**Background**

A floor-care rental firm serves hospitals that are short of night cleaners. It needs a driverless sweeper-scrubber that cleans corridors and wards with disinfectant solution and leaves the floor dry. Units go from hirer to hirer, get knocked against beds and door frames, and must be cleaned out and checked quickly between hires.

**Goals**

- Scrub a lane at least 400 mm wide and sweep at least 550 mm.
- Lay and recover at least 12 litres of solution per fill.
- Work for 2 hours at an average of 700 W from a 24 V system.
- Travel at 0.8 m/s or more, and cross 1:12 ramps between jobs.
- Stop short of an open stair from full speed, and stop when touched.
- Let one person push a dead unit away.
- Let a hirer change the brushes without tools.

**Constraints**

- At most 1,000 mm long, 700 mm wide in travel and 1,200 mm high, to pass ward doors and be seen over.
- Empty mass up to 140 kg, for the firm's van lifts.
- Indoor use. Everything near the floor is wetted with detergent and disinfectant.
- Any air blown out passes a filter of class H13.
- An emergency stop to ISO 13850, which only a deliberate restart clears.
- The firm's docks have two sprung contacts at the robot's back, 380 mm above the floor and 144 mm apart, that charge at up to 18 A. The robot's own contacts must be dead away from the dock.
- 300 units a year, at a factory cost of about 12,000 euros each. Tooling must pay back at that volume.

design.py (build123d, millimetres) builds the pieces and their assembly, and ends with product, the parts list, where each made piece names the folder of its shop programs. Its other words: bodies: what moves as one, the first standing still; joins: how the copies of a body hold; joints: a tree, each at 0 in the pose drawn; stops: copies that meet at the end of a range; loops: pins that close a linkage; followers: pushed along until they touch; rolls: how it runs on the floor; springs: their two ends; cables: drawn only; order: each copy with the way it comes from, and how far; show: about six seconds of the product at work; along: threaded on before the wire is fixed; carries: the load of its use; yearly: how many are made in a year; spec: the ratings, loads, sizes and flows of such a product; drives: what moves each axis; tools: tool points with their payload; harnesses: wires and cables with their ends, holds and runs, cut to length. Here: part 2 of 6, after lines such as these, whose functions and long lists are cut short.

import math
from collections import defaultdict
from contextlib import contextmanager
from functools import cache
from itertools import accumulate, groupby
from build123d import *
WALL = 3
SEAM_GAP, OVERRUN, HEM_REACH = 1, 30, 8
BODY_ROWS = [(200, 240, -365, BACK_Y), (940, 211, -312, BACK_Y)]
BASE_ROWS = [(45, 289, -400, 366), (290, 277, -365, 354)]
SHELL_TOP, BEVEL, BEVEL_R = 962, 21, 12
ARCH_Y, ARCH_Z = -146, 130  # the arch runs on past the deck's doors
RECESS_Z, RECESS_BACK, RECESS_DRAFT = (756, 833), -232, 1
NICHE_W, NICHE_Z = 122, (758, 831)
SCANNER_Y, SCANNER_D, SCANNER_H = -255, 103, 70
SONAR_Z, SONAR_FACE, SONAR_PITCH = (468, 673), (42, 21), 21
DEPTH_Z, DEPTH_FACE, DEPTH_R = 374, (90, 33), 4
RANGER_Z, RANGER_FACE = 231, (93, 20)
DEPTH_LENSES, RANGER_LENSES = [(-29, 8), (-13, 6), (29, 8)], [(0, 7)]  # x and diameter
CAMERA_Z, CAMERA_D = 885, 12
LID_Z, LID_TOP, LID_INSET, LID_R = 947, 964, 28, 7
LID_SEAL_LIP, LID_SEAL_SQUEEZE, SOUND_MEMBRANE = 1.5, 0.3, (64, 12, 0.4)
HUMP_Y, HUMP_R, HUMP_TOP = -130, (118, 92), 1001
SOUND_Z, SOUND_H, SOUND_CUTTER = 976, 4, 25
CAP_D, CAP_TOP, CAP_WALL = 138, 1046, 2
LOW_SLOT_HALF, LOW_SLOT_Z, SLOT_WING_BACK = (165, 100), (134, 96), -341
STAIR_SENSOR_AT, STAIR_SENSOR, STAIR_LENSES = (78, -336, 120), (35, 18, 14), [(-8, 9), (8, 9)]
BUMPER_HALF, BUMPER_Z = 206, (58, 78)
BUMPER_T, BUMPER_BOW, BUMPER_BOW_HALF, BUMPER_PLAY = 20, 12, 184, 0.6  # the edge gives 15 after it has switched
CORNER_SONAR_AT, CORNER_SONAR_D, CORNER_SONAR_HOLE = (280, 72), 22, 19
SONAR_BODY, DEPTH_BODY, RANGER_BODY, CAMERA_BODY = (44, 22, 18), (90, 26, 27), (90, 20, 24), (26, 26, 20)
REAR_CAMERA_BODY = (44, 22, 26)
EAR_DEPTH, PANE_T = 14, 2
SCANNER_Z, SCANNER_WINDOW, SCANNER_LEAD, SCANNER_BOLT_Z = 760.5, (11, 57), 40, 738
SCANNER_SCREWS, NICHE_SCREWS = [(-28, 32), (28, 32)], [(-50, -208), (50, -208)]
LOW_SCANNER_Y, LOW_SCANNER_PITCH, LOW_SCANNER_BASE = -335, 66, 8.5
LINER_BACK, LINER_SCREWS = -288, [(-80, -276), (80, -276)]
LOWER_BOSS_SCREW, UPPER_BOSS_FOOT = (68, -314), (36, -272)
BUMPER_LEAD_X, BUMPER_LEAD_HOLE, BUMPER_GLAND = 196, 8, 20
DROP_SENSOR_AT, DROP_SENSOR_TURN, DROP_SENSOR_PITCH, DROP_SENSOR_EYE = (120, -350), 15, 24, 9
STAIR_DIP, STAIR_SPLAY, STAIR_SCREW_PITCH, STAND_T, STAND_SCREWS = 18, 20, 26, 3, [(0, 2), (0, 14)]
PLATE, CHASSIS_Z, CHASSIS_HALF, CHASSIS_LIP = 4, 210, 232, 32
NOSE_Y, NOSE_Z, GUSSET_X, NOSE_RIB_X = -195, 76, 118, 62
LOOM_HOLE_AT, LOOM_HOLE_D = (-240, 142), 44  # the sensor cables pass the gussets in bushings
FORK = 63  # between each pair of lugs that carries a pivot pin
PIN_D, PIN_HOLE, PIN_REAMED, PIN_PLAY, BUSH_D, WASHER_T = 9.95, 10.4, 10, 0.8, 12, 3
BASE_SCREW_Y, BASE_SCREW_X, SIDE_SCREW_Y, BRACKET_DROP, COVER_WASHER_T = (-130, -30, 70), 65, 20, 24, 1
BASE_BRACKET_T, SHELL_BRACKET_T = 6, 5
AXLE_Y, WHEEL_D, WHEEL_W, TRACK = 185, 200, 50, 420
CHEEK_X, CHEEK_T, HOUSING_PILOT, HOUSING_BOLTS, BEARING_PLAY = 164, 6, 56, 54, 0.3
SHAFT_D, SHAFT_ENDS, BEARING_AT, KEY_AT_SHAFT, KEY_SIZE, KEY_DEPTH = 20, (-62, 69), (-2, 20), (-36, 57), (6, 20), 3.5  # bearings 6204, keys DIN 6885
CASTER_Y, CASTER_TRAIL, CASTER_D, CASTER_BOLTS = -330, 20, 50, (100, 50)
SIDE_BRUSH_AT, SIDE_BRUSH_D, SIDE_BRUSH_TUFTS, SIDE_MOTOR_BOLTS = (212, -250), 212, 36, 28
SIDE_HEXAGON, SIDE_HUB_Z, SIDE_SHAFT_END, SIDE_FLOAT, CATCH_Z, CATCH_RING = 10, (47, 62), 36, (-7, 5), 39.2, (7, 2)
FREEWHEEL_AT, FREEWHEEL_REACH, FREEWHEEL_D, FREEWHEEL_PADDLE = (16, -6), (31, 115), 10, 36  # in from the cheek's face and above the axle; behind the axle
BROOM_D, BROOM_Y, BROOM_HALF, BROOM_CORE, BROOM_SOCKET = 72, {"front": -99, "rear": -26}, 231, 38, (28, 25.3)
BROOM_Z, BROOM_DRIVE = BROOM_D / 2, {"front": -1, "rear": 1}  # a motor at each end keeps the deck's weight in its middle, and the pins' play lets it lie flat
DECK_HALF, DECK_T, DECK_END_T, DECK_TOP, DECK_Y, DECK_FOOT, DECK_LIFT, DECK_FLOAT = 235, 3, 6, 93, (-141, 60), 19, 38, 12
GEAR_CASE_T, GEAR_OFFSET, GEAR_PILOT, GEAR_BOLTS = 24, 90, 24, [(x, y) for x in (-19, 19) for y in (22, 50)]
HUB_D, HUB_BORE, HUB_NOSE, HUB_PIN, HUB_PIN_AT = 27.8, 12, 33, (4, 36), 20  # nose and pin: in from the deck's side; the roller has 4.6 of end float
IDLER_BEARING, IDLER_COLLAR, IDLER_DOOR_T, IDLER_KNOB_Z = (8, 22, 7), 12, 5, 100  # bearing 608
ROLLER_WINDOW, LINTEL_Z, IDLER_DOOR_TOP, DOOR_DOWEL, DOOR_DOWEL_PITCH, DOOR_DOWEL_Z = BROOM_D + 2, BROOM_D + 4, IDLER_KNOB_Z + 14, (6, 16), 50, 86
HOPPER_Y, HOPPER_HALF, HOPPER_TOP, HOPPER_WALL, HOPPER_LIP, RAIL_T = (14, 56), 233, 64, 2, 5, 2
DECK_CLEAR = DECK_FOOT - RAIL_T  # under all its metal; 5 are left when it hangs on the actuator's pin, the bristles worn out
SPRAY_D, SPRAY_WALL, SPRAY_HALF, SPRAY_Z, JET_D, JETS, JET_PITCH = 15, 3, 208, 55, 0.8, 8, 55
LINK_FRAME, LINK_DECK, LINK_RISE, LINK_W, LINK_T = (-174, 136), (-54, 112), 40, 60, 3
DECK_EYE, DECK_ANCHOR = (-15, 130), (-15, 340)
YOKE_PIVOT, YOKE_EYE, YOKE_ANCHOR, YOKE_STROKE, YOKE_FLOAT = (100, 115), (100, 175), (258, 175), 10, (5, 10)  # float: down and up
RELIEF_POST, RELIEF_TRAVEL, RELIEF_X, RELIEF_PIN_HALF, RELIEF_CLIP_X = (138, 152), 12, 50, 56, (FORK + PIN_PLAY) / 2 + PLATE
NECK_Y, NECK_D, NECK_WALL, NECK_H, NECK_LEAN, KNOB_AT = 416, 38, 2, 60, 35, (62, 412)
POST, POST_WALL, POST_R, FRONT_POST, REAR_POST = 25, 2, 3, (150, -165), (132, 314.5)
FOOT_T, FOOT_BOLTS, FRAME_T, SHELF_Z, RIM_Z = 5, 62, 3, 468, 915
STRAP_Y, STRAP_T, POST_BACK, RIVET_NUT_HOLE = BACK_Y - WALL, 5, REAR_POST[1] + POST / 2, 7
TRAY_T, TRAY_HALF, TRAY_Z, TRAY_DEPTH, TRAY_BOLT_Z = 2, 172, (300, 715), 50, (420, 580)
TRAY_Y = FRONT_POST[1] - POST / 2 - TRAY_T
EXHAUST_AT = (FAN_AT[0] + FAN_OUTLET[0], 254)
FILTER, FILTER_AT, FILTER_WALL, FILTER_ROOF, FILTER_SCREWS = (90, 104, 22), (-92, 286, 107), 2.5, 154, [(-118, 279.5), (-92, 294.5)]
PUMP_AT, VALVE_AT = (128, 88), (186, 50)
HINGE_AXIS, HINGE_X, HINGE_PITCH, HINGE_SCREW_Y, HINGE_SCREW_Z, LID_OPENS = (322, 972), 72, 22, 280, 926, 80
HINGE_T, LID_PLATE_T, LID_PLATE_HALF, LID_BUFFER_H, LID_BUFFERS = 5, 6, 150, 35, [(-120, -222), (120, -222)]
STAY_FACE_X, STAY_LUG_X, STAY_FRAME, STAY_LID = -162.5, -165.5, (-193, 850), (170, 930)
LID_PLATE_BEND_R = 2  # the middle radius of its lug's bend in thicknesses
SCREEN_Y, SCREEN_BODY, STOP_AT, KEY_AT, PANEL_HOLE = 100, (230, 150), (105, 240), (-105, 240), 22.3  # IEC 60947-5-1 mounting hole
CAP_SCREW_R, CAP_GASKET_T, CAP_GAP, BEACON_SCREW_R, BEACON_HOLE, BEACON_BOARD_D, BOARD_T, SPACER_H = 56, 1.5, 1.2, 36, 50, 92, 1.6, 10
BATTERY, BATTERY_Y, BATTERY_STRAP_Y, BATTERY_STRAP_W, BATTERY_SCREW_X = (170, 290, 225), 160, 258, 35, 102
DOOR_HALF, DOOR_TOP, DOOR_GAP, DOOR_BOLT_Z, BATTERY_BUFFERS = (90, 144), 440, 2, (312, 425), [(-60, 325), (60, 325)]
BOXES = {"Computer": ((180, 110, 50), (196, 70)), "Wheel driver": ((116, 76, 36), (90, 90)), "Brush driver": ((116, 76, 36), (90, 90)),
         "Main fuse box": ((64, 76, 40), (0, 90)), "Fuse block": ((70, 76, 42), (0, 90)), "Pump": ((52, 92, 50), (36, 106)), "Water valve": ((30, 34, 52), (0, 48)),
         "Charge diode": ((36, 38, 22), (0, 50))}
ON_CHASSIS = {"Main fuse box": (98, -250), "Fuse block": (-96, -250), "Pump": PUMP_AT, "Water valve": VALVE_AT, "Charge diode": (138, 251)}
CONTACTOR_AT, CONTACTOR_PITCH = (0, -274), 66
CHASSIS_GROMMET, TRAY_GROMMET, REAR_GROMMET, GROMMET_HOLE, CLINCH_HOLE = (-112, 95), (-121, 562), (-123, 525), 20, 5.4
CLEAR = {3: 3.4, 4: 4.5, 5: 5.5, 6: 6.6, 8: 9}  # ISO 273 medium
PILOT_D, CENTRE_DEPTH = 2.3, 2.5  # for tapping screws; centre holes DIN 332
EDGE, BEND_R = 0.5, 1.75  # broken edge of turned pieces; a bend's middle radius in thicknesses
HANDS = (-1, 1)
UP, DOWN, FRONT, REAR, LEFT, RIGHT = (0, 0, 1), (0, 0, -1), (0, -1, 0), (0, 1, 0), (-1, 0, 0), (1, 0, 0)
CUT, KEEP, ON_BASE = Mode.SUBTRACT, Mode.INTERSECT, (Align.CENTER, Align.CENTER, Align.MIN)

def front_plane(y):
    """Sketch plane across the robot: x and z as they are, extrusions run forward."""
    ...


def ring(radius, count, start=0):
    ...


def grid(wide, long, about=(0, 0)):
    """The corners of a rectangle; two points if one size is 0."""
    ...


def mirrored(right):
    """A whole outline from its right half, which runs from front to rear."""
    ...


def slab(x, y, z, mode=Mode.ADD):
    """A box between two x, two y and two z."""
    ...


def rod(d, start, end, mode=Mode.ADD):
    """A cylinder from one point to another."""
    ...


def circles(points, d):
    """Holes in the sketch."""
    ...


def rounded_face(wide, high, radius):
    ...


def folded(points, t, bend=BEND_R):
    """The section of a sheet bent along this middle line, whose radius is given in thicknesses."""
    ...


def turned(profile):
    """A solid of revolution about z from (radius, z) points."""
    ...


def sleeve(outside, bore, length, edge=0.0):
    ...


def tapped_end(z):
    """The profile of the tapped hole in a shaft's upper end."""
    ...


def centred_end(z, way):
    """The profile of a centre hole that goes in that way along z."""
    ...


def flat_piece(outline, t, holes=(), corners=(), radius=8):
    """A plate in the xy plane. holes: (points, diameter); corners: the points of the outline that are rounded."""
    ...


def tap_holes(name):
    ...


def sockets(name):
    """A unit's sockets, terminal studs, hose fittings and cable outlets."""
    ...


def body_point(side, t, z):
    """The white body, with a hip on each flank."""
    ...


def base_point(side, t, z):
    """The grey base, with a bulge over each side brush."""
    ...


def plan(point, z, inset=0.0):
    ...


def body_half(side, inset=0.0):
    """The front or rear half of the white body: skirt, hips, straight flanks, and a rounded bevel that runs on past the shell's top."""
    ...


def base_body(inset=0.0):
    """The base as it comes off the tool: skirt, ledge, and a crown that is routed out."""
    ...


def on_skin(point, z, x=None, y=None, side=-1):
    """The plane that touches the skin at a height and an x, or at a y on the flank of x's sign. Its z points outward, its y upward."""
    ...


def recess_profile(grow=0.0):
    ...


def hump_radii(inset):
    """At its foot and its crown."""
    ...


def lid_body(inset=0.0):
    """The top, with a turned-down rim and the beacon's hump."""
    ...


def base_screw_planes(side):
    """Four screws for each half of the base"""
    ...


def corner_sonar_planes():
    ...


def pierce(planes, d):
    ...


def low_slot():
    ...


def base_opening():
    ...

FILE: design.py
def base_half(side):
    """The base is parted under the shells' seam, so that each half draws off level"""
    with BuildPart(mode=Mode.PRIVATE) as half:
        add(base_body())
        slab((-400, 400), (side * SEAM_GAP / 2, side * 450), (BASE_ROWS[0][0], 400), KEEP)
        add(base_body(WALL), mode=CUT)
        extrude(base_opening(), 130, both=True, mode=CUT)
        pierce(base_screw_planes(side), CLEAR[6])
        slab((-400, 400), (ARCH_Y, 450), (0, ARCH_Z), CUT)
    return half.part


def make_base_cover():
    with BuildPart() as cover:
        add(base_half(-1))
        extrude(low_slot(), 70, both=True, mode=CUT)
        pierce(corner_sonar_planes(), CORNER_SONAR_HOLE)
        pierce([bumper_lead_plane()], BUMPER_LEAD_HOLE)
    return cover.part


def make_rear_base_cover():
    with BuildPart() as cover:
        add(base_half(1))
        slab((-DOOR_HALF[0] - DOOR_GAP, DOOR_HALF[0] + DOOR_GAP), (0, 450), (CHASSIS_Z - DOOR_GAP, 400), CUT)
    return cover.part


def bumper_lead_plane():
    return on_skin(base_point, NOSE_Z - PLATE - 6, BUMPER_LEAD_X)


def make_bumper():
    """Rubber safety edge, bonded round the nose."""
    low, high = BUMPER_Z
    with BuildPart() as bumper:
        levels = [(low, 4 - BUMPER_T), (low + 4, -BUMPER_T), (high - 4, -BUMPER_T), (high, 4 - BUMPER_T)]
        add(Solid.make_loft([plan(base_point, z, inset).outer_wire() for z, inset in levels], ruled=True))
        slab((-BUMPER_HALF, BUMPER_HALF), (-450, -200), (0, 100), KEEP)
        add(Solid.make_loft([plan(base_point, z).outer_wire() for z in (low - 1, high + 1)], ruled=True), mode=CUT)
        lead = bumper_lead_plane()
        rod(7, lead.origin + lead.z_dir * 2, lead.origin - lead.z_dir * BUMPER_GLAND)
    return bumper.part


def lid_windows():
    """Screen, stop button, key switch and the beacon's lead"""
    with BuildSketch(Plane.XY.offset(LID_TOP), mode=Mode.PRIVATE) as windows:
        with Locations((0, SCREEN_Y)):
            RectangleRounded(SCREEN_BODY[0] + 1, SCREEN_BODY[1] + 1, 7)
        with Locations(STOP_AT, KEY_AT):
            Circle(PANEL_HOLE / 2)
        with Locations((0, HUMP_Y)):
            Circle(BEACON_HOLE / 2)
    return windows.sketch


def sound_slot_path():
    """The ends of the slotting cutter's way through the hump's front."""
    return [(hand * 11, HUMP_Y - 115) for hand in HANDS]


def lid_holes():
    """x, y and thread of each screw through the lid"""
    holes = [(x, HUMP_Y + y, 3) for radius, start in ((CAP_SCREW_R, 90), (BEACON_SCREW_R, 30)) for x, y in ring(radius, 3, start)]
    return holes + [(hand * HINGE_X + way * HINGE_PITCH / 2, HINGE_SCREW_Y, 5) for hand in HANDS for way in HANDS]


def make_lid():
    with BuildPart() as lid:
        add(lid_body())
        slab((-400, 400), (-450, 450), (0, LID_Z), CUT)
        add(lid_body(WALL), mode=CUT)
        (x0, y), (x1, _) = sound_slot_path()
        with BuildSketch(Plane.XY.offset(SOUND_Z)), Locations((0, y)):
            SlotCenterToCenter(x1 - x0, SOUND_CUTTER)
        extrude(amount=SOUND_H / 2, both=True, mode=CUT)
        extrude(lid_windows(), 50, both=True, mode=CUT)
        with BuildSketch(Plane.XY.offset(LID_TOP)):
            for x, y, d in lid_holes():
                with Locations((x, y)):
                    Circle(CLEAR[d] / 2)
        extrude(amount=50, both=True, mode=CUT)
    return lid.part


def make_lid_seal():
    """Bonded round the lid's edge, its lip presses on top of the shells, so that what is spilt runs over it and down their outside"""
    start, seat, inner_edge = SHELL_TOP - BEVEL, SHELL_TOP - LID_SEAL_SQUEEZE, BEVEL + WALL * math.sqrt(2)
    on_lid = [(LID_TOP - LID_R + LID_R * math.sin(a), LID_INSET + LID_R - LID_R * math.cos(a)) for a in map(math.radians, range(8, 89, 20))]
    section = [*on_lid, (seat + LID_SEAL_LIP, BEVEL + 1), (seat, BEVEL), (seat, inner_edge + 0.5), (on_lid[0][0], LID_INSET - 1.2)]
    rings = [Pos(0, 0, z - start) * plan(body_point, start, inset).outer_wire() for z, inset in section]
    return Solid(Shell([face for pair in zip(rings, rings[1:] + rings[:1]) for face in Shell.make_loft(pair, ruled=True).faces()])).fix()


def make_sound_membrane():
    """Stuck behind the hump's slot, it passes sound and keeps water out. Origin on the hump's axis"""
    (foot, crown), (wide, high, t) = hump_radii(WALL), SOUND_MEMBRANE
    wall = [(foot + (crown - foot) * (z + WALL - LID_TOP) / (HUMP_TOP - LID_TOP), z) for z in (SOUND_Z - high / 2, SOUND_Z + high / 2)]
    sweep = math.degrees(wide / wall[0][0])
    with BuildPart() as membrane:
        with BuildSketch(Plane.XZ.rotated((0, 0, -90 - sweep / 2))):
            Polygon(*wall, *((r - t, z) for r, z in wall[::-1]), align=None)
        revolve(axis=Axis.Z, revolution_arc=sweep)
    return membrane.part


def cap_body(inset=0.0):
    height, radius = CAP_TOP - HUMP_TOP - CAP_GAP - inset, CAP_D / 2 - inset
    with BuildPart(mode=Mode.PRIVATE) as body:
        with BuildSketch(Plane.XZ) as profile:
            Polygon((0, 0), (radius, 0), (radius - height * 0.07, height), (0, height), align=None)
            fillet(profile.vertices().sort_by_distance((radius, height))[0], 17 - inset)
        revolve(axis=Axis.Z)
    return body.part


def cap_hollow():
    """The room inside the cap, round its three screw bosses."""
    with BuildPart(mode=Mode.PRIVATE) as hollow:
        add(cap_body(CAP_WALL))
        with Locations(*ring(CAP_SCREW_R, 3, 90)):
            Cone(2.9, 3.5, 45, align=ON_BASE, mode=CUT)
            Cone(1.25, 1.15, 10, align=ON_BASE)
    return hollow.part


def make_beacon_cap():
    with BuildPart() as cap:
        add(cap_body())
        add(cap_hollow(), mode=CUT)
    return cap.part


def make_cap_gasket():
    with BuildPart() as gasket:
        with BuildSketch():
            Circle(CAP_D / 2)
            Circle(CAP_SCREW_R - 7, mode=CUT)
            circles(ring(CAP_SCREW_R, 3, 90), 3.5)
        extrude(amount=CAP_GASKET_T)
    return gasket.part


def make_lid_plate():
    """Stiffens the lid, and carries the hinges' nuts and the stay's lug"""
    top, t = LID_TOP - WALL, LID_PLATE_T
    with BuildPart() as plate:
        with BuildSketch(Plane.XY.offset(top)):
            with Locations((0, 70)):
                RectangleRounded(2 * LID_PLATE_HALF, 444, 25)
            with Locations((0, SCREEN_Y)):
                RectangleRounded(SCREEN_BODY[0] + 4, SCREEN_BODY[1] + 4, 7, mode=CUT)
            circles([(0, HUMP_Y)], 2 * HUMP_R[0])
            circles([STOP_AT, KEY_AT], 44)
            circles([(x, y) for x, y, d in lid_holes() if d == 5], CLEAR[5])
        extrude(amount=-t)
        lug = folded([(5 - LID_PLATE_HALF, top - t / 2), (STAY_LUG_X + t / 2, top - t / 2), (STAY_LUG_X + t / 2, STAY_LID[1] - 11)], t, LID_PLATE_BEND_R)
        extrude(front_plane(STAY_LID[0]) * lug, 25, both=True)
        rod(6, (STAY_LUG_X, *STAY_LID), (STAY_LUG_X + t, *STAY_LID), CUT)
    return plate.part


# ================================================================ sensors and their holders


def sensor_seat(z):
    """Flat on the inside of the skin, on the centre line; z points out."""
    return on_skin(body_point, z, 0).offset(-WALL).location


def holder_frame(body):
    """A frame round a sensor's body, with two posts for its ears."""
    w, h, _ = body
    with BuildPart(mode=Mode.PRIVATE) as frame:
        with BuildSketch(Plane.XY.offset(2)):
            RectangleRounded(w + 28, h + 7, 4)
            Rectangle(w + 0.8, h + 0.8, mode=CUT)
        extrude(amount=-6.5)
        with BuildSketch():
            Rectangle(w + 5, h + 5)
            with GridLocations(w + 14, 0, 2, 1):
                Circle(5)
            Rectangle(w + 0.8, h + 0.8, mode=CUT)
        extrude(amount=-EAR_DEPTH)
        for hand in HANDS:
            rod(PILOT_D, (hand * (w / 2 + 7), 0, -EAR_DEPTH), (hand * (w / 2 + 7), 0, -EAR_DEPTH + 9), CUT)
    return frame.part


def sensor_holder(body, z):
    """Its face follows the panel that it is bonded to."""
    with BuildPart() as holder:
        add(holder_frame(body))
        add(sensor_seat(z).inverse() * body_half(-1, WALL), mode=KEEP)
    return holder.part


def make_sonar_holder():
    return sensor_holder(SONAR_BODY, SONAR_Z[1])


def make_depth_holder():
    return sensor_holder(DEPTH_BODY, DEPTH_Z)


def make_rear_holder():
    with BuildPart() as holder:
        add(holder_frame(REAR_CAMERA_BODY))
        split(bisect_by=Plane.XY, keep=Keep.BOTTOM)
    return holder.part


def shell_boss(body, z, foot_z, foot):
    """A sensor's holder with a web at each side, whose feet stand on the frame."""
    (x, y), near = foot, body[0] / 2 + 13
    with BuildPart(mode=Mode.PRIVATE) as boss:
        add(sensor_seat(z) * holder_frame(body))
        low, high = min(foot_z, z - 14), max(foot_z + 5, z + 14)
        for hand in HANDS:
            slab((hand * near, hand * (x + 10)), (-400, body_point(-1, 0, z).Y + 16), (low, high))
            slab((hand * near, hand * (x + 10)), (-400, y + 9), (foot_z, foot_z + 5))
        add(body_half(-1, WALL), mode=KEEP)
    return boss.part


def make_lower_boss():
    with BuildPart() as boss:
        add(shell_boss(RANGER_BODY, RANGER_Z, CHASSIS_Z, LOWER_BOSS_SCREW))
        for x, y in grid(2 * LOWER_BOSS_SCREW[0], 0, (0, LOWER_BOSS_SCREW[1])):
            rod(CLEAR[4], (x, y, CHASSIS_Z), (x, y, CHASSIS_Z + 5), CUT)
    return boss.part


def make_upper_boss():
    return shell_boss(CAMERA_BODY, CAMERA_Z, RIM_Z + FRAME_T, UPPER_BOSS_FOOT)


def sensor_case(body, name):
    w, h, depth = body
    with BuildPart(mode=Mode.PRIVATE) as case:
        slab((-w / 2, w / 2), (-h / 2, h / 2), (-depth, -2))
        slab((-w / 2 - 11, w / 2 + 11), (-5, 5), (-EAR_DEPTH - 2, -EAR_DEPTH))
        for hand in HANDS:
            rod(3.2, (hand * (w / 2 + 7), 0, -20), (hand * (w / 2 + 7), 0, 0), CUT)
        sockets(name)
    return case.part


def make_sonar():
    with BuildPart() as sonar:
        add(sensor_case(SONAR_BODY, "Sonar"))
        with BuildSketch(Plane.XY.offset(-2)):
            SlotOverall(SONAR_FACE[0] - 1, SONAR_FACE[1] - 1)
        extrude(amount=WALL + 2.5)
        with BuildSketch(), GridLocations(SONAR_PITCH, 0, 2, 1):
            Circle(7.5)
            Circle(4.5, mode=CUT)
        extrude(amount=5, mode=CUT)
    return sonar.part


def make_sonar_ring():
    return sleeve(15, 9, WALL + 1)


def lenses(places, top):
    """Barrels with a sunk glass."""
    for x, d in places:
        add(Pos(x, 0) * turned([(0, -2), (d / 2, -2), (d / 2, top), (d / 2 - 1, top), (d / 2 - 1.5, top - 1), (0, top - 1)]))


def make_depth_camera():
    with BuildPart() as camera:
        add(sensor_case(DEPTH_BODY, "Depth camera"))
        lenses(DEPTH_LENSES, PANE_T)
    return camera.part


def make_ranging_camera():
    with BuildPart() as camera:
        add(sensor_case(RANGER_BODY, "Ranging camera"))
        for x in (-32, 32):
            rod(8, (x, 0, -3), (x, 0, 0), CUT)
        lenses(RANGER_LENSES, PANE_T)
    return camera.part


def make_rear_camera():
    """Finds the dock's marker, and whoever stands in the way."""
    with BuildPart() as camera:
        add(sensor_case(REAR_CAMERA_BODY, "Rear camera"))
        with BuildSketch(Plane.XY.offset(-2)):
            SlotOverall(SONAR_FACE[0] - 1, SONAR_FACE[1] - 1)
        extrude(amount=WALL + 1.5)
        lenses([(x, 10) for x, _ in grid(SONAR_PITCH, 0)], WALL + 1)
    return camera.part


def drop_sensor(name):
    """Looks at the floor through the plate that it stands on."""
    with BuildPart() as sensor:
        with BuildSketch():
            SlotOverall(DROP_SENSOR_PITCH + 8, 9)
            circles(grid(DROP_SENSOR_PITCH, 0), CLEAR[3])
        extrude(amount=2)
        extrude(rounded_face(16, 20, 2), 12)
        rod(DROP_SENSOR_EYE - 0.5, (0, 0, 0), (0, 0, -PLATE))
        sockets(name)
    return sensor.part


def make_drop_sensor():
    return drop_sensor("Drop sensor")


def make_rear_drop_sensor():
    return drop_sensor("Rear drop sensor")


def on_nose(point, turn):
    """A place on each side of the nose, with its front turned outward by so much."""
    return [Pos(hand * point[0], point[1], NOSE_Z) * Rot(0, 0, hand * turn) for hand in HANDS]


def in_plan(places, points):
    return [tuple((place * Pos(point)).position)[:2] for place in places for point in points]


DROP_SEATS, STAND_SEATS = on_nose(DROP_SENSOR_AT, -DROP_SENSOR_TURN), on_nose(STAIR_SENSOR_AT, STAIR_SPLAY)
STAIR_AIM = Pos(0, 0, STAIR_SENSOR_AT[2] - NOSE_Z) * Rot(90 + STAIR_DIP, 0, 0)


def make_stair_sensor():
    """Beside the low scanner, it ranges the floor ahead through the base's slot. z runs along its beam."""
    w, h, depth = STAIR_SENSOR
    with BuildPart() as sensor:
        extrude(rounded_face(w, h, 7), -depth)
        lenses(STAIR_LENSES, 1.5)
        tap_holes("Stair sensor")
        sockets("Stair sensor")
    return sensor.part


def make_sensor_stand():
    """Its leaning back sets the stair sensor's dip"""
    w, h, depth = STAIR_SENSOR
    with BuildPart() as part:
        with BuildSketch(), Locations((0, 8)):
            RectangleRounded(18, 22, 4)
        extrude(amount=STAIR_SENSOR_AT[2] - NOSE_Z - 11)
        with BuildSketch(Plane(STAIR_AIM).offset(-depth)):
            Polygon(*mirrored([(8, -h - 2), (w / 2, -h / 2), (w / 2, h / 2 - 1)]), align=None)
            circles(grid(STAIR_SCREW_PITCH, 0), CLEAR[3])
            circles([(0, 0)], 9)
        extrude(amount=-STAND_T)
        for x, y in STAND_SCREWS:
            rod(PILOT_D, (x, y, 0), (x, y, 11), CUT)
    return part.part


def slot_wing(hand):
    """Bonded behind the base's slot, it closes the slot's end to a shallow scoop."""
    (wide, narrow), (top, bottom) = LOW_SLOT_HALF, LOW_SLOT_Z
    outline = [(narrow + 6, bottom - 5), (wide + 9, bottom + 12), (wide + 9, top - 0.5), (narrow + 6, top - 0.5)]
    with BuildPart() as wing:
        with BuildSketch(front_plane(SLOT_WING_BACK + WALL)):
            Polygon(*[(hand * x, z) for x, z in outline][::hand], align=None)
        extrude(amount=60)
        extrude(low_slot(), SLOT_WING_BACK - low_slot().center().Y, both=True, mode=CUT)
        add(base_body(WALL), mode=KEEP)
    return wing.part


def make_left_slot_wing():
    return slot_wing(-1)


def make_right_slot_wing():
    return slot_wing(1)


def make_colour_camera():
    with BuildPart() as camera:
        add(sensor_case(CAMERA_BODY, "Colour camera"))
        rod(CAMERA_D - 0.6, (0, 0, -2), (0, 0, WALL))
    return camera.part


def pane(size, radius, eyes):
    with BuildPart() as window:
        extrude(rounded_face(size[0] - 0.3, size[1] - 0.4, radius - 0.2), PANE_T)
        for x, d in eyes:
            rod(d + 0.6, (x, 0, 0), (x, 0, PANE_T), CUT)
    return window.part


def make_depth_window():
    return pane(DEPTH_FACE, DEPTH_R, DEPTH_LENSES)


def make_ranging_window():
    return pane(RANGER_FACE, RANGER_FACE[1] / 2, RANGER_LENSES)


def make_corner_sonar():
    return turned([(0, -16), (8, -16), (8, -6), (CORNER_SONAR_HOLE / 2 - 0.08, -6), (CORNER_SONAR_HOLE / 2 - 0.08, 0.1), (CORNER_SONAR_D / 2, 0.1), (CORNER_SONAR_D / 2 - 1, 1.6), (7.5, 1.6), (7.5, 1), (0, 1)])


def make_rear_sonar():
    with BuildPart() as sonar:
        add(make_corner_sonar())
        sockets("Rear sonar")
    return sonar.part


def make_scanner():
    """Base, core and cap of the 16-line laser scanner."""
    r = SCANNER_D / 2
    with BuildPart() as scanner:
        low, high = SCANNER_WINDOW
        add(turned([(0, 0), (r, 0), (r, low), (r - 4, low), (r - 4, high), (r, high), (r, SCANNER_H - 3), (r - 3, SCANNER_H), (0, SCANNER_H)]))
        tap_holes("Scanner")
        sockets("Scanner")
    return scanner.part


def make_scanner_window():
    return sleeve(SCANNER_D - 1, SCANNER_D - 8, SCANNER_WINDOW[1] - SCANNER_WINDOW[0])


def make_scanner_bracket():
    z, y = SCANNER_Z - TRAY_T / 2, TRAY_Y + TRAY_T / 2
    with BuildPart() as bracket:
        extrude(Plane.YZ * folded([(SCANNER_Y - 60, z), (y, z), (y, SCANNER_BOLT_Z - 14)], TRAY_T), FRONT_POST[0] + POST / 2, both=True)
        with BuildSketch(Plane.XY.offset(z)):
            Polygon(*mirrored([(48, SCANNER_Y), (48, -226), (75, -226), (170, -192), (170, -170)]), align=None)
            with Locations((0, SCANNER_Y)):
                Circle(48)
            circles([(x, SCANNER_Y + y) for x, y in SCANNER_SCREWS], CLEAR[4])
            circles(NICHE_SCREWS, CLEAR[3])
            circles([(0, SCANNER_Y + SCANNER_LEAD)], 22)
        extrude(amount=60, both=True, mode=KEEP)
        with BuildSketch(front_plane(y)), Locations(*[(hand * FRONT_POST[0], SCANNER_BOLT_Z) for hand in HANDS]):
            SlotOverall(9, CLEAR[5], rotation=90)
        extrude(amount=5, both=True, mode=CUT)
    return bracket.part


def make_scanner_niche():
    """Closes the recess behind the scanner."""
    half, top = NICHE_W / 2, RECESS_Z[1] + 1
    with BuildPart() as niche:
        with BuildSketch(Plane.XY.offset(SCANNER_Z)):
            with Locations((0, SCANNER_Y - 20)):
                RectangleRounded(2 * half + 5, 161, 52.5)
            with Locations(*NICHE_SCREWS):
                Circle(6)
        extrude(amount=top + 2.5 - SCANNER_Z)
        with BuildSketch(Plane.XY.offset(SCANNER_Z)), Locations((0, SCANNER_Y - 20)):
            RectangleRounded(2 * half, 156, 50)
        extrude(amount=top - SCANNER_Z, mode=CUT)
        extrude(recess_profile(WALL + 0.6), 100, both=True, mode=CUT)
        slab((-99, 99), (-400, SCANNER_Y + 1), (SCANNER_Z - 1, top + 9), CUT)
        for x, y in NICHE_SCREWS:
            rod(PILOT_D, (x, y, SCANNER_Z), (x, y, SCANNER_Z + 10), CUT)
    return niche.part


def make_low_scanner():
    with BuildPart() as scanner:
        with BuildSketch():
            RectangleRounded(80, 80, 6)
            circles(grid(LOW_SCANNER_PITCH, LOW_SCANNER_PITCH), CLEAR[3])
        extrude(amount=LOW_SCANNER_BASE)
        add(turned([(0, 7), (40, 7), (40, 22), (39, 22), (37, 53), (34, 55), (0, 55)]))
        sockets("Low scanner")
    return scanner.part


def make_slot_liner():
    """The dark back and roof behind the base's slot."""
    y, roof, half = LINER_BACK - TRAY_T / 2, LOW_SLOT_Z[0] + 2, LOW_SLOT_HALF[0] + 12
    with BuildPart() as liner:
        extrude(Plane.YZ * folded([(y + 22, NOSE_Z + TRAY_T / 2), (y, NOSE_Z + TRAY_T / 2), (y, roof), (y - 12, roof)], TRAY_T), half, both=True)
        with BuildSketch(Plane.XY.offset(roof)):
            with BuildLine():
                Polyline((-half, -341), (-half, y - 12), (half, y - 12), (half, -341))
                ThreePointArc((-half, -341), (0, -378), (half, -341))
            make_face()
        extrude(amount=TRAY_T / 2, both=True)
        for x in ((-half, 8 - GUSSET_X), (GUSSET_X - 8, half)):
            slab(x, (y - 5, y + 25), (NOSE_Z, NOSE_Z + 14), CUT)
        slab((-12, 12), (y - 5, y + 25), (NOSE_Z, NOSE_Z + 18), CUT)
        for x, screw_y in LINER_SCREWS:
            rod(CLEAR[4], (x, screw_y, NOSE_Z), (x, screw_y, NOSE_Z + TRAY_T), CUT)
    return liner.part


# ================================================================ chassis


def foot_bolts():
    return [p for x, y in (FRONT_POST, REAR_POST) for hand in HANDS for p in grid(FOOT_BOLTS, 0, (hand * x, y))]


def chassis_unit_screws():
    return [p for name, at in ON_CHASSIS.items() for p in grid(*BOXES[name][1], at)] + grid(CONTACTOR_PITCH, 0, CONTACTOR_AT)


def make_chassis_plate():
    x, z = CHASSIS_HALF - PLATE / 2, CHASSIS_Z - PLATE / 2
    driver_holes = LINER_SCREWS + grid(LOW_SCANNER_PITCH, 0, (0, LOW_SCANNER_Y + LOW_SCANNER_PITCH / 2))
    with BuildPart() as plate:
        extrude(front_plane(270) * folded([(-x, z + CHASSIS_LIP), (-x, z), (x, z), (x, z + CHASSIS_LIP)], PLATE), 475, dir=FRONT)
        with BuildSketch(Plane.XY.offset(z)):
            Polygon(*mirrored([(85, -325), (140, -300), (140, -205), (180, -205), (180, STRAP_Y)]), align=None)
        extrude(amount=PLATE / 2, both=True)
        with BuildSketch(Plane.XY.offset(z)):
            with Locations(*grid(240, 0, (0, AXLE_Y))):
                RectangleRounded(73, 66, 3)
            with Locations((0, -61)):
                RectangleRounded(FORK, 138, 3)
            with Locations(*[(hand * 138, BROOM_Y[end]) for end, hand in BROOM_DRIVE.items()]):
                RectangleRounded(44, 44, 10)
            for points, d in ((FILTER_SCREWS, CLEAR[3]), ([CHASSIS_GROMMET], GROMMET_HOLE), ([VALVE_AT], 16), (driver_holes, 12), (foot_bolts(), CLEAR[8]), (chassis_unit_screws(), 4),
                              (grid(2 * BATTERY_SCREW_X, 0, (0, BATTERY_STRAP_Y)) + grid(2 * LOWER_BOSS_SCREW[0], 0, (0, LOWER_BOSS_SCREW[1])), 4), ([EXHAUST_AT], NECK_D + 0.6)):
                with Locations(*points):
                    Circle(d / 2)
        extrude(amount=PLATE, both=True, mode=CUT)
    return plate.part


def behind_bumper(depth=0):
    """The plan of the room inside the base cover at the nose's height, less that depth."""
    return Pos(0, 0, -NOSE_Z) * plan(base_point, NOSE_Z, WALL + BUMPER_PLAY + depth)


def make_nose():
    """Steps down from the chassis plate to carry the caster, the low scanner and the side brushes; its front edge backs the bumper."""
    y, z = NOSE_Y - PLATE / 2, NOSE_Z - PLATE / 2
    brushes = grid(2 * SIDE_BRUSH_AT[0], 0, (0, SIDE_BRUSH_AT[1]))
    with BuildPart() as nose:
        extrude(Plane.YZ * folded([(y, CHASSIS_Z - PLATE), (y, z), (-220, z)], PLATE), 210, both=True)
        with BuildSketch(Plane.XY.offset(z)) as floor:
            Polygon(*mirrored([(BUMPER_HALF + 4, -420), (BUMPER_HALF + 4, -300), (243, -280), (243, -220)]), align=None)
            fillet(floor.vertices(), 12)
            add(behind_bumper(), mode=KEEP)
            circles(brushes, 24)
            circles([p for at in brushes for p in grid(SIDE_MOTOR_BOLTS, SIDE_MOTOR_BOLTS, at)], CLEAR[4])
            circles(grid(*CASTER_BOLTS, (0, CASTER_Y)), CLEAR[6])
            circles(grid(LOW_SCANNER_PITCH, LOW_SCANNER_PITCH, (0, LOW_SCANNER_Y)) + in_plan(DROP_SEATS, grid(DROP_SENSOR_PITCH, 0)), 3)
            circles(in_plan(DROP_SEATS, [(0, 0)]), DROP_SENSOR_EYE)
            circles(in_plan(STAND_SEATS, STAND_SCREWS), CLEAR[3])
            circles(LINER_SCREWS, 4)
        extrude(amount=PLATE / 2, both=True)
    return nose.part


def make_bumper_bow():
    """Under the nose's edge, it carries the backing down the bumper's height."""
    with BuildPart() as bow:
        with BuildSketch():
            Rectangle(2 * BUMPER_BOW_HALF, 420, align=(Align.CENTER, Align.MAX))
            add(behind_bumper(), mode=KEEP)
            add(behind_bumper(BUMPER_BOW + 1), mode=CUT)
        extrude(amount=BUMPER_BOW, dir=UP)
    return bow.part


def make_sensor_tab():
    """Holds a drop sensor outside the tyre. Origin on the sensor's eye; x points out of the robot."""
    return flat_piece([(-40, -18), (10, -18), (10, 18), (-40, 18)], PLATE, [([(0, 0)], DROP_SENSOR_EYE), (grid(0, DROP_SENSOR_PITCH), 3)], (1, 2), 10)


# The upright plates are drawn in side view: their x is the robot's y, their y its z.


def make_gusset():
    y, top = NOSE_Y - PLATE, CHASSIS_Z - PLATE
    return flat_piece([(-282, NOSE_Z), (y - 10, NOSE_Z), (y, NOSE_Z + 10), (y, top), (-282, top)], PLATE, [([LOOM_HOLE_AT], LOOM_HOLE_D)])


def make_nose_rib():
    """Under the nose, at each side of the caster, it takes the blow of a sill."""
    top, rear = NOSE_Z - PLATE, NOSE_Y - 10
    return flat_piece([(-374, top), (-374, top - 8), (-340, top - 24), (-240, top - 24), (rear, top - 8), (rear, top)], PLATE, corners=(2, 3), radius=20)


def make_motor_cheek():
    top, axle = CHASSIS_Z - PLATE, (AXLE_Y, WHEEL_D / 2)
    outline = [(AXLE_Y - 50, 52), (AXLE_Y + 50, 52), (AXLE_Y + 100, top - 46), (AXLE_Y + 100, top), (AXLE_Y - 100, top)]
    return flat_piece(outline, CHEEK_T, [([axle], HOUSING_PILOT + 0.5), (grid(HOUSING_BOLTS, HOUSING_BOLTS, axle), CLEAR[6])], (0, 1), 20)


def make_cross_member():
    """Ties the two motor cheeks together behind the gearboxes; drawn in front view."""
    x, top = CHEEK_X + 6, CHASSIS_Z - PLATE
    return flat_piece([(-x, top - 50), (x, top - 50), (x, top), (-x, top)], PLATE, corners=(0, 1), radius=4)


def make_link_lug():
    y, z = LINK_FRAME
    outline = [(NOSE_Y, z - 16), (y + 15, z - 16), (y + 15, CHASSIS_Z - PLATE), (NOSE_Y, CHASSIS_Z - PLATE)]
    return flat_piece(outline, PLATE, [([(y, z), (y, z + LINK_RISE)], PIN_HOLE)], (1,), 14)


def make_keel():
    (y, z), top, back = YOKE_PIVOT, CHASSIS_Z - PLATE, AXLE_Y + 100
    outline = [(y - 16, z - 16), (y + 22, z - 16), (y + 70, 156), (back, 156), (back, top), (y + 22, top), (y + 22, 150), (y - 16, z + 16)]
    with BuildPart() as keel:
        add(flat_piece(outline, PLATE, [([YOKE_PIVOT, RELIEF_POST], PIN_HOLE)], (0, 1, 2, 6, 7), 12))
        with BuildSketch(), Locations((YOKE_ANCHOR[0] + RELIEF_TRAVEL / 2, YOKE_ANCHOR[1])):
            SlotCenterToCenter(RELIEF_TRAVEL - (PIN_HOLE - PIN_D), PIN_HOLE)
        extrude(amount=PLATE, mode=CUT)
    return keel.part


def make_actuator_post():
    y, z = DECK_ANCHOR
    return flat_piece([(y - 55, CHASSIS_Z), (y + 30, CHASSIS_Z), (y + 30, z - 40), (y + 15, z + 16), (y - 15, z + 16)], PLATE, [([DECK_ANCHOR], PIN_HOLE)], (3, 4), 10)

def cover_bracket(rows, t, reach, thread):
    """An angle whose leg leans with the cover. Origin: the screw's mouth; x points out of the robot."""
    lean = math.atan2(rows[0][1] - rows[1][1], rows[1][0] - rows[0][0])
    out, up = Vector(math.cos(lean), math.sin(lean)), Vector(-math.sin(lean), math.cos(lean))
    knee = out * (-t / 2) + up * ((BRACKET_DROP + t / 2 + out.Y * (WALL + t / 2)) / up.Y)
    with BuildPart() as bracket:
        extrude(Plane.XZ * folded([out * (-t / 2) - up * 11, knee, (-reach, knee.Y)], t), 10, both=True)
        rod(thread, (out.X, 0, out.Y), (-6 * out.X, 0, -6 * out.Y), CUT)
    return bracket.part


def make_base_bracket():
    return cover_bracket(BASE_ROWS, BASE_BRACKET_T, 64, 6)


def make_shell_bracket():
    return cover_bracket(BODY_ROWS, SHELL_BRACKET_T, 27, 5)


# ================================================================ running gear; the wheel's parts have z along the axle, 0 on the cheek


def housing_profiles():
    """Outside and bore of the bearing housing, from its inner end outward"""
    pilot = HOUSING_PILOT / 2
    outside = [(pilot - 0.5, -4), (pilot, -3.5), (pilot, 0), (45.5, 0), (46, 0.5), (46, 7.5), (45.5, 8), (30, 8), (30, 41), (29, 42)]
    return outside, [(24, -4), (23.5, -3.5), (23.5, 34), (17.5, 34), (17.5, 41.5), (18, 42)]


def make_bearing_housing():
    outside, bore = housing_profiles()
    with BuildPart() as housing:
        add(turned(outside + bore[::-1]))
        with Locations(*grid(HOUSING_BOLTS, HOUSING_BOLTS)):
            Hole(CLEAR[6] / 2)
    return housing.part


def shaft_profile():
    """Sliding seats for gearbox and wheel, k5 seats for the bearings, and a collar between these"""
    (start, end), slide, seat = SHAFT_ENDS, SHAFT_D / 2 - 0.015, SHAFT_D / 2 + 0.003
    a, b = BEARING_AT[0] + 14, BEARING_AT[1]
    return [(slide - 1, start), (slide, start + 1), (slide, a - 15), (seat, a - 14), (seat, a), (12.5, a), (12.5, b), (seat, b), (seat, b + 13), (slide, b + 14), (slide, end - 1), (slide - 1, end)]


def make_wheel_shaft():
    with BuildPart() as shaft:
        add(turned([*centred_end(SHAFT_ENDS[0], 1)[::-1], *shaft_profile(), *tapped_end(SHAFT_ENDS[1])]))
        with BuildSketch(Plane.YZ.offset(SHAFT_D / 2 - KEY_DEPTH)), Locations(*[(0, z) for z in KEY_AT_SHAFT]):
            SlotOverall(KEY_SIZE[1], KEY_SIZE[0], rotation=90)
        extrude(amount=5, mode=CUT)
    return shaft.part


def make_key():
    with BuildPart() as key:
        with BuildSketch(Plane.YZ):
            SlotOverall(KEY_SIZE[1], KEY_SIZE[0], rotation=90)
        extrude(amount=KEY_SIZE[0])
    return key.part


def make_seal_sleeve():
    return sleeve(25, SHAFT_D, 10, EDGE)


def make_wheel_washer():
    return sleeve(32, CLEAR[8], WASHER_T)


def make_lip_seal():
    return turned([(12.5, 0), (17.5, 0), (17.5, 7), (16, 7), (16, 2), (14, 2), (13.5, 5), (12.5, 5)])


def make_bearing_inner_ring():
    return sleeve(28.6, SHAFT_D, 14)


def make_bearing_outer_ring():
    return sleeve(47, 28.8, 14)


def make_wheel():
    """Dished aluminium centre of the drive wheel"""
    near = (TRACK - WHEEL_W) / 2 - CHEEK_X
    far, rim = near + WHEEL_W, WHEEL_D / 2 - 16
    with BuildPart() as wheel:
        add(turned([(10, 44), (22, 44), (24, 54), (rim - 6, 54), (rim - 4, near), (rim, near), (rim, far), (rim - 4, far), (rim - 6, 61), (24, 61), (22, 70), (10, 70)]))
        slab((0, 12.8), (-3, 3), (40, 75), CUT)
        with PolarLocations(52, 6):
            Hole(13)
    return wheel.part


def make_tyre():
    with BuildPart() as tyre:
        add(sleeve(WHEEL_D, WHEEL_D - 32, WHEEL_W))
        fillet(tyre.edges().filter_by(GeomType.CIRCLE).group_by(SortBy.RADIUS)[-1], 7)
    return tyre.part


def make_wheel_gearmotor():
    """Right-angle gearbox under an upright motor, brake and encoder; y is up"""
    with BuildPart() as motor:
        slab((-45, 45), (-44, 50), (-72, -CHEEK_T))
        fillet(motor.edges().filter_by(Axis.Z), 12)
        for start, end, size in ((50, 135, 60), (135, 165, 57), (165, 190, 54)):
            with BuildSketch(Plane.XZ.offset(-start)), Locations((0, -40)):
                RectangleRounded(size, size, 8)
            extrude(amount=start - end)
        rod(46.9, (0, 0, -CHEEK_T), (0, 0, BEARING_AT[0] - BEARING_PLAY))
        rod(40, (0, 0, -CHEEK_T), (0, 0, 0), CUT)
        rod(32.1, (0, 0, -68), (0, 0, 0), CUT)
        rod(44.1, (0, 0, -44.1), (0, 0, -29.9), CUT)
        inset, rise = FREEWHEEL_AT
        for hand in HANDS:
            rod(FREEWHEEL_D + 0.1, (hand * FREEWHEEL_REACH[0], rise, -inset), (hand * 46, rise, -inset), CUT)
        tap_holes("Wheel gearmotor")
        sockets("Wheel gearmotor")
    return motor.part


def make_wheel_gearmotor_output():
    with BuildPart() as output:
        add(turned([(10, -66), (16, -66), (16, -44), (22, -44), (22, -30), (16, -30), (16, -7), (10, -7)]))
        slab((0, 12.8), (-3, 3), (-70, 0), CUT)
    return output.part


def make_freewheel_lever():
    """A quarter turn upward draws the gearbox's dog clutch, and the wheel runs free of motor and brake; its switch then blocks the driver. z runs rearward"""
    start, end = FREEWHEEL_REACH
    with BuildPart() as lever:
        rod(FREEWHEEL_D, (0, 0, start + 0.1), (0, 0, end))
        with BuildSketch(Plane.XY.offset(end)), Locations((FREEWHEEL_PADDLE / 2, 0)):
            SlotCenterToCenter(FREEWHEEL_PADDLE, 15)
        extrude(amount=-8)
    return lever.part


def make_caster_plate():
    """Origin on the floor, under the swivel."""
    top = NOSE_Z - PLATE
    with BuildPart() as plate:
        with BuildSketch(Plane.XY.offset(top)):
            RectangleRounded(CASTER_BOLTS[0] + 18, CASTER_BOLTS[1] + 20, 8)
            circles(grid(*CASTER_BOLTS), CLEAR[6])
        extrude(amount=-4)
        add(turned([(10.05, 61), (30, 61), (30, top - 4), (16.05, top - 4), (16.05, 63.95), (10.05, 63.95)]))
    return plate.part


def make_caster_fork():
    axle = (-CASTER_TRAIL, CASTER_D / 2)
    with BuildPart() as fork:
        add(turned([(0, 54), (29, 54), (29, 60.95), (10, 60.95), (10, 64), (16, 64), (16, 67.9), (0, 67.9)]))
        with BuildSketch(Plane.YZ):
            Polygon((axle[0] - 9, axle[1] - 9), (axle[0] + 9, axle[1] - 9), (22, 55), (-27, 55), align=None)
        extrude(amount=4, both=True)
        rod(8, (-32, *axle), (32, *axle))
        for hand in HANDS:
            with BuildSketch(Plane.YZ.offset(hand * 27)), Locations(axle):
                RegularPolygon(7.5, 6)
            extrude(amount=3.5, both=True)
    return fork.part


def make_caster_wheel():
    with BuildPart() as wheel:
        add(sleeve(CASTER_D, 8.1, 19))
        fillet(wheel.edges().filter_by(GeomType.CIRCLE).group_by(SortBy.RADIUS)[-1], 3)
    return wheel.part


def make_side_gearmotor():
    """Origin on its mounting face"""
    with BuildPart() as motor:
        add(turned([(6.05, -3), (11.8, -3), (11.8, 0), (26, 0), (26, 42), (24, 42), (24, 99), (21, 102), (0, 102), (0, 24.1), (10.05, 24.1), (10.05, 13.9), (6.05, 13.9)]))
        tap_holes("Side gearmotor")
        sockets("Side gearmotor")
    return motor.part


def make_side_gearmotor_shaft():
    """Its hexagon drives the brush, and the groove at its end takes an O-ring."""
    end, groove, shoulder = (z - NOSE_Z for z in (SIDE_SHAFT_END, CATCH_Z, SIDE_HUB_Z[1] + SIDE_FLOAT[1]))
    root, half = CATCH_RING[0] / 2, CATCH_RING[1] / 2 + 0.2
    with BuildPart() as shaft:
        add(turned([(0, end), (root, end), (4.4, end + 1), (4.4, groove - half), (root, groove - half), (root, shoulder), (6, shoulder), (6, 14), (10, 14), (10, 24), (0, 24)]))
        add(Pos(0, 0, groove + half) * hexagon(SIDE_HEXAGON, shoulder - groove - half))
    return shaft.part


def make_brush_catch():
    with BuildPart() as catch:
        Torus(sum(CATCH_RING) / 2, CATCH_RING[1] / 2)
    return catch.part


def make_side_brush():
    """A cone of bristle tufts in a moulded back. It slides on its hexagon, lies on the floor by its weight as it wears, and pulls off by hand over the O-ring.
    Origin on the floor."""
    r, (low, top) = SIDE_BRUSH_D / 2, SIDE_HUB_Z
    with BuildPart() as brush:
        add(turned([(0, low), (8, low), (9, SIDE_SHAFT_END), (30, SIDE_SHAFT_END), (r - 30, 0), (r - 3, 0), (r, 7), (r - 12, 22), (54, 43), (16, 45), (14, top), (0, top)]))
        with BuildSketch(), PolarLocations(0, SIDE_BRUSH_TUFTS):
            Polygon((58, -0.4), (r + 2, -2.2), (r + 2, 2.2), (58, 0.4), align=None)
        extrude(amount=50, mode=CUT)
        with BuildSketch():
            RegularPolygon(SIDE_HEXAGON / 2 + 0.1, 6, major_radius=False)
        extrude(amount=top, mode=CUT)
    return brush.part


# ================================================================ scrub deck and its lift

LINK_LENGTH = math.dist(LINK_FRAME, LINK_DECK)


def jet_places():
    return [(k - (JETS - 1) / 2) * JET_PITCH for k in range(JETS)]


def make_deck_hood():
    """The rollers lift the litter between them, and the hood leads it over the rear one into the hopper."""
    front, rear, top = DECK_Y[0] + DECK_T / 2, DECK_Y[1] - DECK_T / 2, DECK_TOP - DECK_T / 2
    with BuildPart() as hood:
        extrude(Plane.YZ * folded([(front, 22), (front, top - 14), (LINK_DECK[0] - 14, top), (rear, top), (rear, 45)], DECK_T), DECK_HALF, both=True)
        for x in jet_places():
            rod(8, (x, DECK_Y[0], SPRAY_Z), (x, DECK_Y[0] + DECK_T, SPRAY_Z), CUT)
    return hood.part


def deck_end(driven, idle):
    """It carries the motor of the roller at one y; the roller at the other comes out through its window."""
    front, rear, top = DECK_Y[0] - 9, DECK_Y[1] + 6, DECK_TOP + DECK_T
    near, far = idle - ROLLER_WINDOW / 2, idle + ROLLER_WINDOW / 2
    outline = [(DECK_Y[0], DECK_CLEAR), (near, DECK_CLEAR), (near, LINTEL_Z), (far, LINTEL_Z), (far, DECK_CLEAR), (rear, DECK_CLEAR), (rear, top),
               (far, top), (far - 8, IDLER_DOOR_TOP), (near + 8, IDLER_DOOR_TOP), (near, top), (front, top), (front, BROOM_Z)]
    holes = [([(driven, BROOM_Z)], GEAR_PILOT + 0.2), ([(driven + u, BROOM_Z + v) for u, v in GEAR_BOLTS], 5), (grid(DOOR_DOWEL_PITCH, 0, (idle, DOOR_DOWEL_Z)), DOOR_DOWEL[0])]
    return flat_piece(outline, DECK_END_T, holes, (2, 3, 5, 6, 8, 9, 11, 12), 5)


def make_left_deck_end():
    return deck_end(BROOM_Y["front"], BROOM_Y["rear"])


def make_right_deck_end():
    """The hopper comes out through it, over a lip."""
    lip = DECK_FOOT + HOPPER_LIP
    with BuildPart() as end:
        add(deck_end(BROOM_Y["rear"], BROOM_Y["front"]))
        with BuildSketch(), Locations((sum(HOPPER_Y) / 2, (lip + LINTEL_Z) / 2)):
            RectangleRounded(HOPPER_Y[1] - HOPPER_Y[0] + 3, LINTEL_Z - lip, 3)
        extrude(amount=DECK_END_T, mode=CUT)
    return end.part


def make_idler_door():
    """Located by two dowels and held by a knob; it draws off with its idler. Origin on the floor, under the roller's axis."""
    half = ROLLER_WINDOW / 2 + 2
    holes = [([(0, BROOM_Z)], IDLER_BEARING[0] + 0.1), ([(0, IDLER_KNOB_Z)], CLEAR[8]), (grid(DOOR_DOWEL_PITCH, 0, (0, DOOR_DOWEL_Z)), DOOR_DOWEL[0] + 0.2)]
    return flat_piece(mirrored([(half, DECK_CLEAR), (half, IDLER_DOOR_TOP)]), IDLER_DOOR_T, holes, range(4))


def make_door_dowel():
    return dowel(*DOOR_DOWEL)


def bearing_pin_profile(plate, collar):
    """Spigot for the plate that it is welded in, collar, and a k5 seat for a 608 bearing; z = 0 on the plate."""
    r, end = IDLER_BEARING[0] / 2, collar + IDLER_BEARING[2]
    return [(r, -plate), (r, 0), (5.5, 0), (5.5, collar), (r + 0.003, collar), (r + 0.003, end), (r - EDGE, end + EDGE)]


def bearing_pin(plate, collar):
    profile = bearing_pin_profile(plate, collar)
    return turned([(0, profile[0][1]), *profile, (0, profile[-1][1])])


def make_idler_pin():
    return bearing_pin(IDLER_DOOR_T, IDLER_COLLAR)


def hub_profile(start):
    """Its nose finds the roller's socket."""
    r = HUB_D / 2
    return [(r, start), (r, HUB_NOSE - 5), (r - 3, HUB_NOSE)]


def idler_bore():
    r, seat = IDLER_BEARING[1] / 2 - 0.04, IDLER_COLLAR + IDLER_BEARING[2]
    return [(r + EDGE, IDLER_COLLAR - 1), (r, IDLER_COLLAR - 1 + EDGE), (r, seat), (r - 2, seat), (r - 2, HUB_NOSE)]


def make_idler_hub():
    return turned(hub_profile(IDLER_COLLAR - 1) + idler_bore()[::-1])


def make_idler_inner_ring():
    return sleeve(12.5, IDLER_BEARING[0], IDLER_BEARING[2])


def make_idler_outer_ring():
    return sleeve(IDLER_BEARING[1], 12.7, IDLER_BEARING[2])


def make_drive_hub():
    """One pin crosses hub and shaft, and its ends drive the slots of the roller's core."""
    start = DECK_END_T + 2
    with BuildPart() as hub:
        add(turned([(HUB_BORE / 2, start), *hub_profile(start), (HUB_BORE / 2, HUB_NOSE)]))
        rod(HUB_PIN[0], (0, -HUB_D, HUB_PIN_AT), (0, HUB_D, HUB_PIN_AT), CUT)
    return hub.part


def dowel(d, length):
    return turned([(0, 0), (0.4 * d, 0), (d / 2, 0.1 * d), (d / 2, length - 0.1 * d), (0.4 * d, length), (0, length)])


def make_drive_pin():
    return dowel(*HUB_PIN)


def make_roller_brush():
    """Alike at both ends, so that it can be turned round as it wears."""
    bore, depth = BROOM_SOCKET
    with BuildPart() as brush:
        with BuildSketch():
            Circle(BROOM_D / 2)
            with PolarLocations(0, 12, 15):
                Polygon((BROOM_CORE / 2, -2), (BROOM_D / 2, -4), (BROOM_D / 2, 4), (BROOM_CORE / 2, 2), align=None, mode=CUT)
        extrude(amount=BROOM_HALF, both=True)
        for hand in HANDS:
            rod(bore, (0, 0, hand * (BROOM_HALF - depth)), (0, 0, hand * BROOM_HALF), CUT)
            with Locations((0, 0, hand * BROOM_HALF)):
                Box(HUB_PIN[0] + 0.2, BROOM_CORE, 32, mode=CUT)
    return brush.part


def make_hopper_rail():
    front, rear, z = HOPPER_Y[0] - RAIL_T, HOPPER_Y[1] + RAIL_T, DECK_FOOT - RAIL_T / 2
    with BuildPart() as rail:
        extrude(Plane.YZ * folded([(front, z + 13), (front, z), (rear, z), (rear, z + 13)], RAIL_T), DECK_HALF, both=True)
        with BuildSketch(Plane.XY.offset(z)), Locations((0, sum(HOPPER_Y) / 2)), GridLocations(110, 0, 4, 1):
            SlotOverall(96, 20)
        extrude(amount=RAIL_T, both=True, mode=CUT)
    return rail.part


def hopper_body(inset=0.0):
    """Origin in the middle of its rim."""
    wide, deep = HOPPER_Y[1] - HOPPER_Y[0], HOPPER_TOP - DECK_FOOT
    with BuildPart(mode=Mode.PRIVATE) as body:
        with BuildSketch():
            RectangleRounded(2 * (HOPPER_HALF - inset), wide - 2 * inset, 7 - inset)
        extrude(amount=inset - deep, taper=1)
        fillet(body.edges().group_by(Axis.Z)[0], 4 - inset)
        if not inset:
            with BuildSketch(), Locations((HOPPER_HALF + 12, 0)):
                SlotOverall(52, 28)
            extrude(amount=-3, taper=1)
    return body.part


def hopper_hollow():
    """Its room, the slots that drain its floor, and the finger hole of its tab."""
    with BuildPart(mode=Mode.PRIVATE) as hollow:
        add(hopper_body(HOPPER_WALL))
        with BuildSketch(Plane.XY.offset(DECK_FOOT - HOPPER_TOP)), GridLocations(22, 0, 20, 1):
            SlotOverall(22, 3, rotation=90)
        extrude(amount=2 * HOPPER_WALL)
        rod(20, (HOPPER_HALF + 24, 0, 0), (HOPPER_HALF + 24, 0, -3))
    return hollow.part


def make_hopper():
    """Lifted over the lip, it draws out to the right."""
    with BuildPart() as hopper:
        add(hopper_body())
        add(hopper_hollow(), mode=CUT)
    return hopper.part


def make_spray_bar():
    """Its jets together are a sixteenth of its bore, so all give the same. Both ends are tapped M10 x 1."""
    with BuildPart() as bar:
        add(sleeve(SPRAY_D, SPRAY_D - 2 * SPRAY_WALL, 2 * SPRAY_HALF))
        for end, way in ((0, 1), (2 * SPRAY_HALF, -1)):
            rod(10, (0, 0, end), (0, 0, end + way * 11), CUT)
        for z in jet_places():
            rod(JET_D, (0, 0, SPRAY_HALF + z), (SPRAY_D, 0, SPRAY_HALF + z), CUT)
    return bar.part


def make_spray_plug():
    return socket_screw([(5, 0)], 10, 8, 5)


def make_deck_cheek():
    """The actuator's pin lifts at the top of its slot. Run right out it stands in the middle, and the deck floats on its brushes."""
    y, z = LINK_DECK
    outline = [(y - 12, DECK_TOP), (DECK_Y[1] - 12, DECK_TOP), (DECK_EYE[0] + 16, DECK_EYE[1] + 16), (y + 12, z + LINK_RISE + 14), (y - 15, z + LINK_RISE + 14)]
    with BuildPart() as cheek:
        add(flat_piece(outline, PLATE, [([(y, z), (y, z + LINK_RISE)], PIN_HOLE)], (2, 3, 4), 10))
        with BuildSketch(), Locations((DECK_EYE[0], DECK_EYE[1] - DECK_FLOAT)):
            SlotCenterToCenter(2 * DECK_FLOAT, PIN_HOLE, rotation=90)
        extrude(amount=PLATE, mode=CUT)
    return cheek.part


def channel(length, ends, holes, legs=13):
    """A channel along y with its web above; holes (y, diameter) cross both legs at z = 0."""
    x = (LINK_W - LINK_T) / 2
    with BuildPart() as part:
        extrude(front_plane(-ends[0]) * folded([(-x, -legs), (-x, 22), (x, 22), (x, -legs)], LINK_T), length + sum(ends), dir=REAR)
        fillet(part.edges().filter_by(Axis.X).group_by(Axis.Z)[0], 8)
        for y, d in holes:
            rod(d, (-LINK_W, y, 0), (LINK_W, y, 0), CUT)
    return part.part
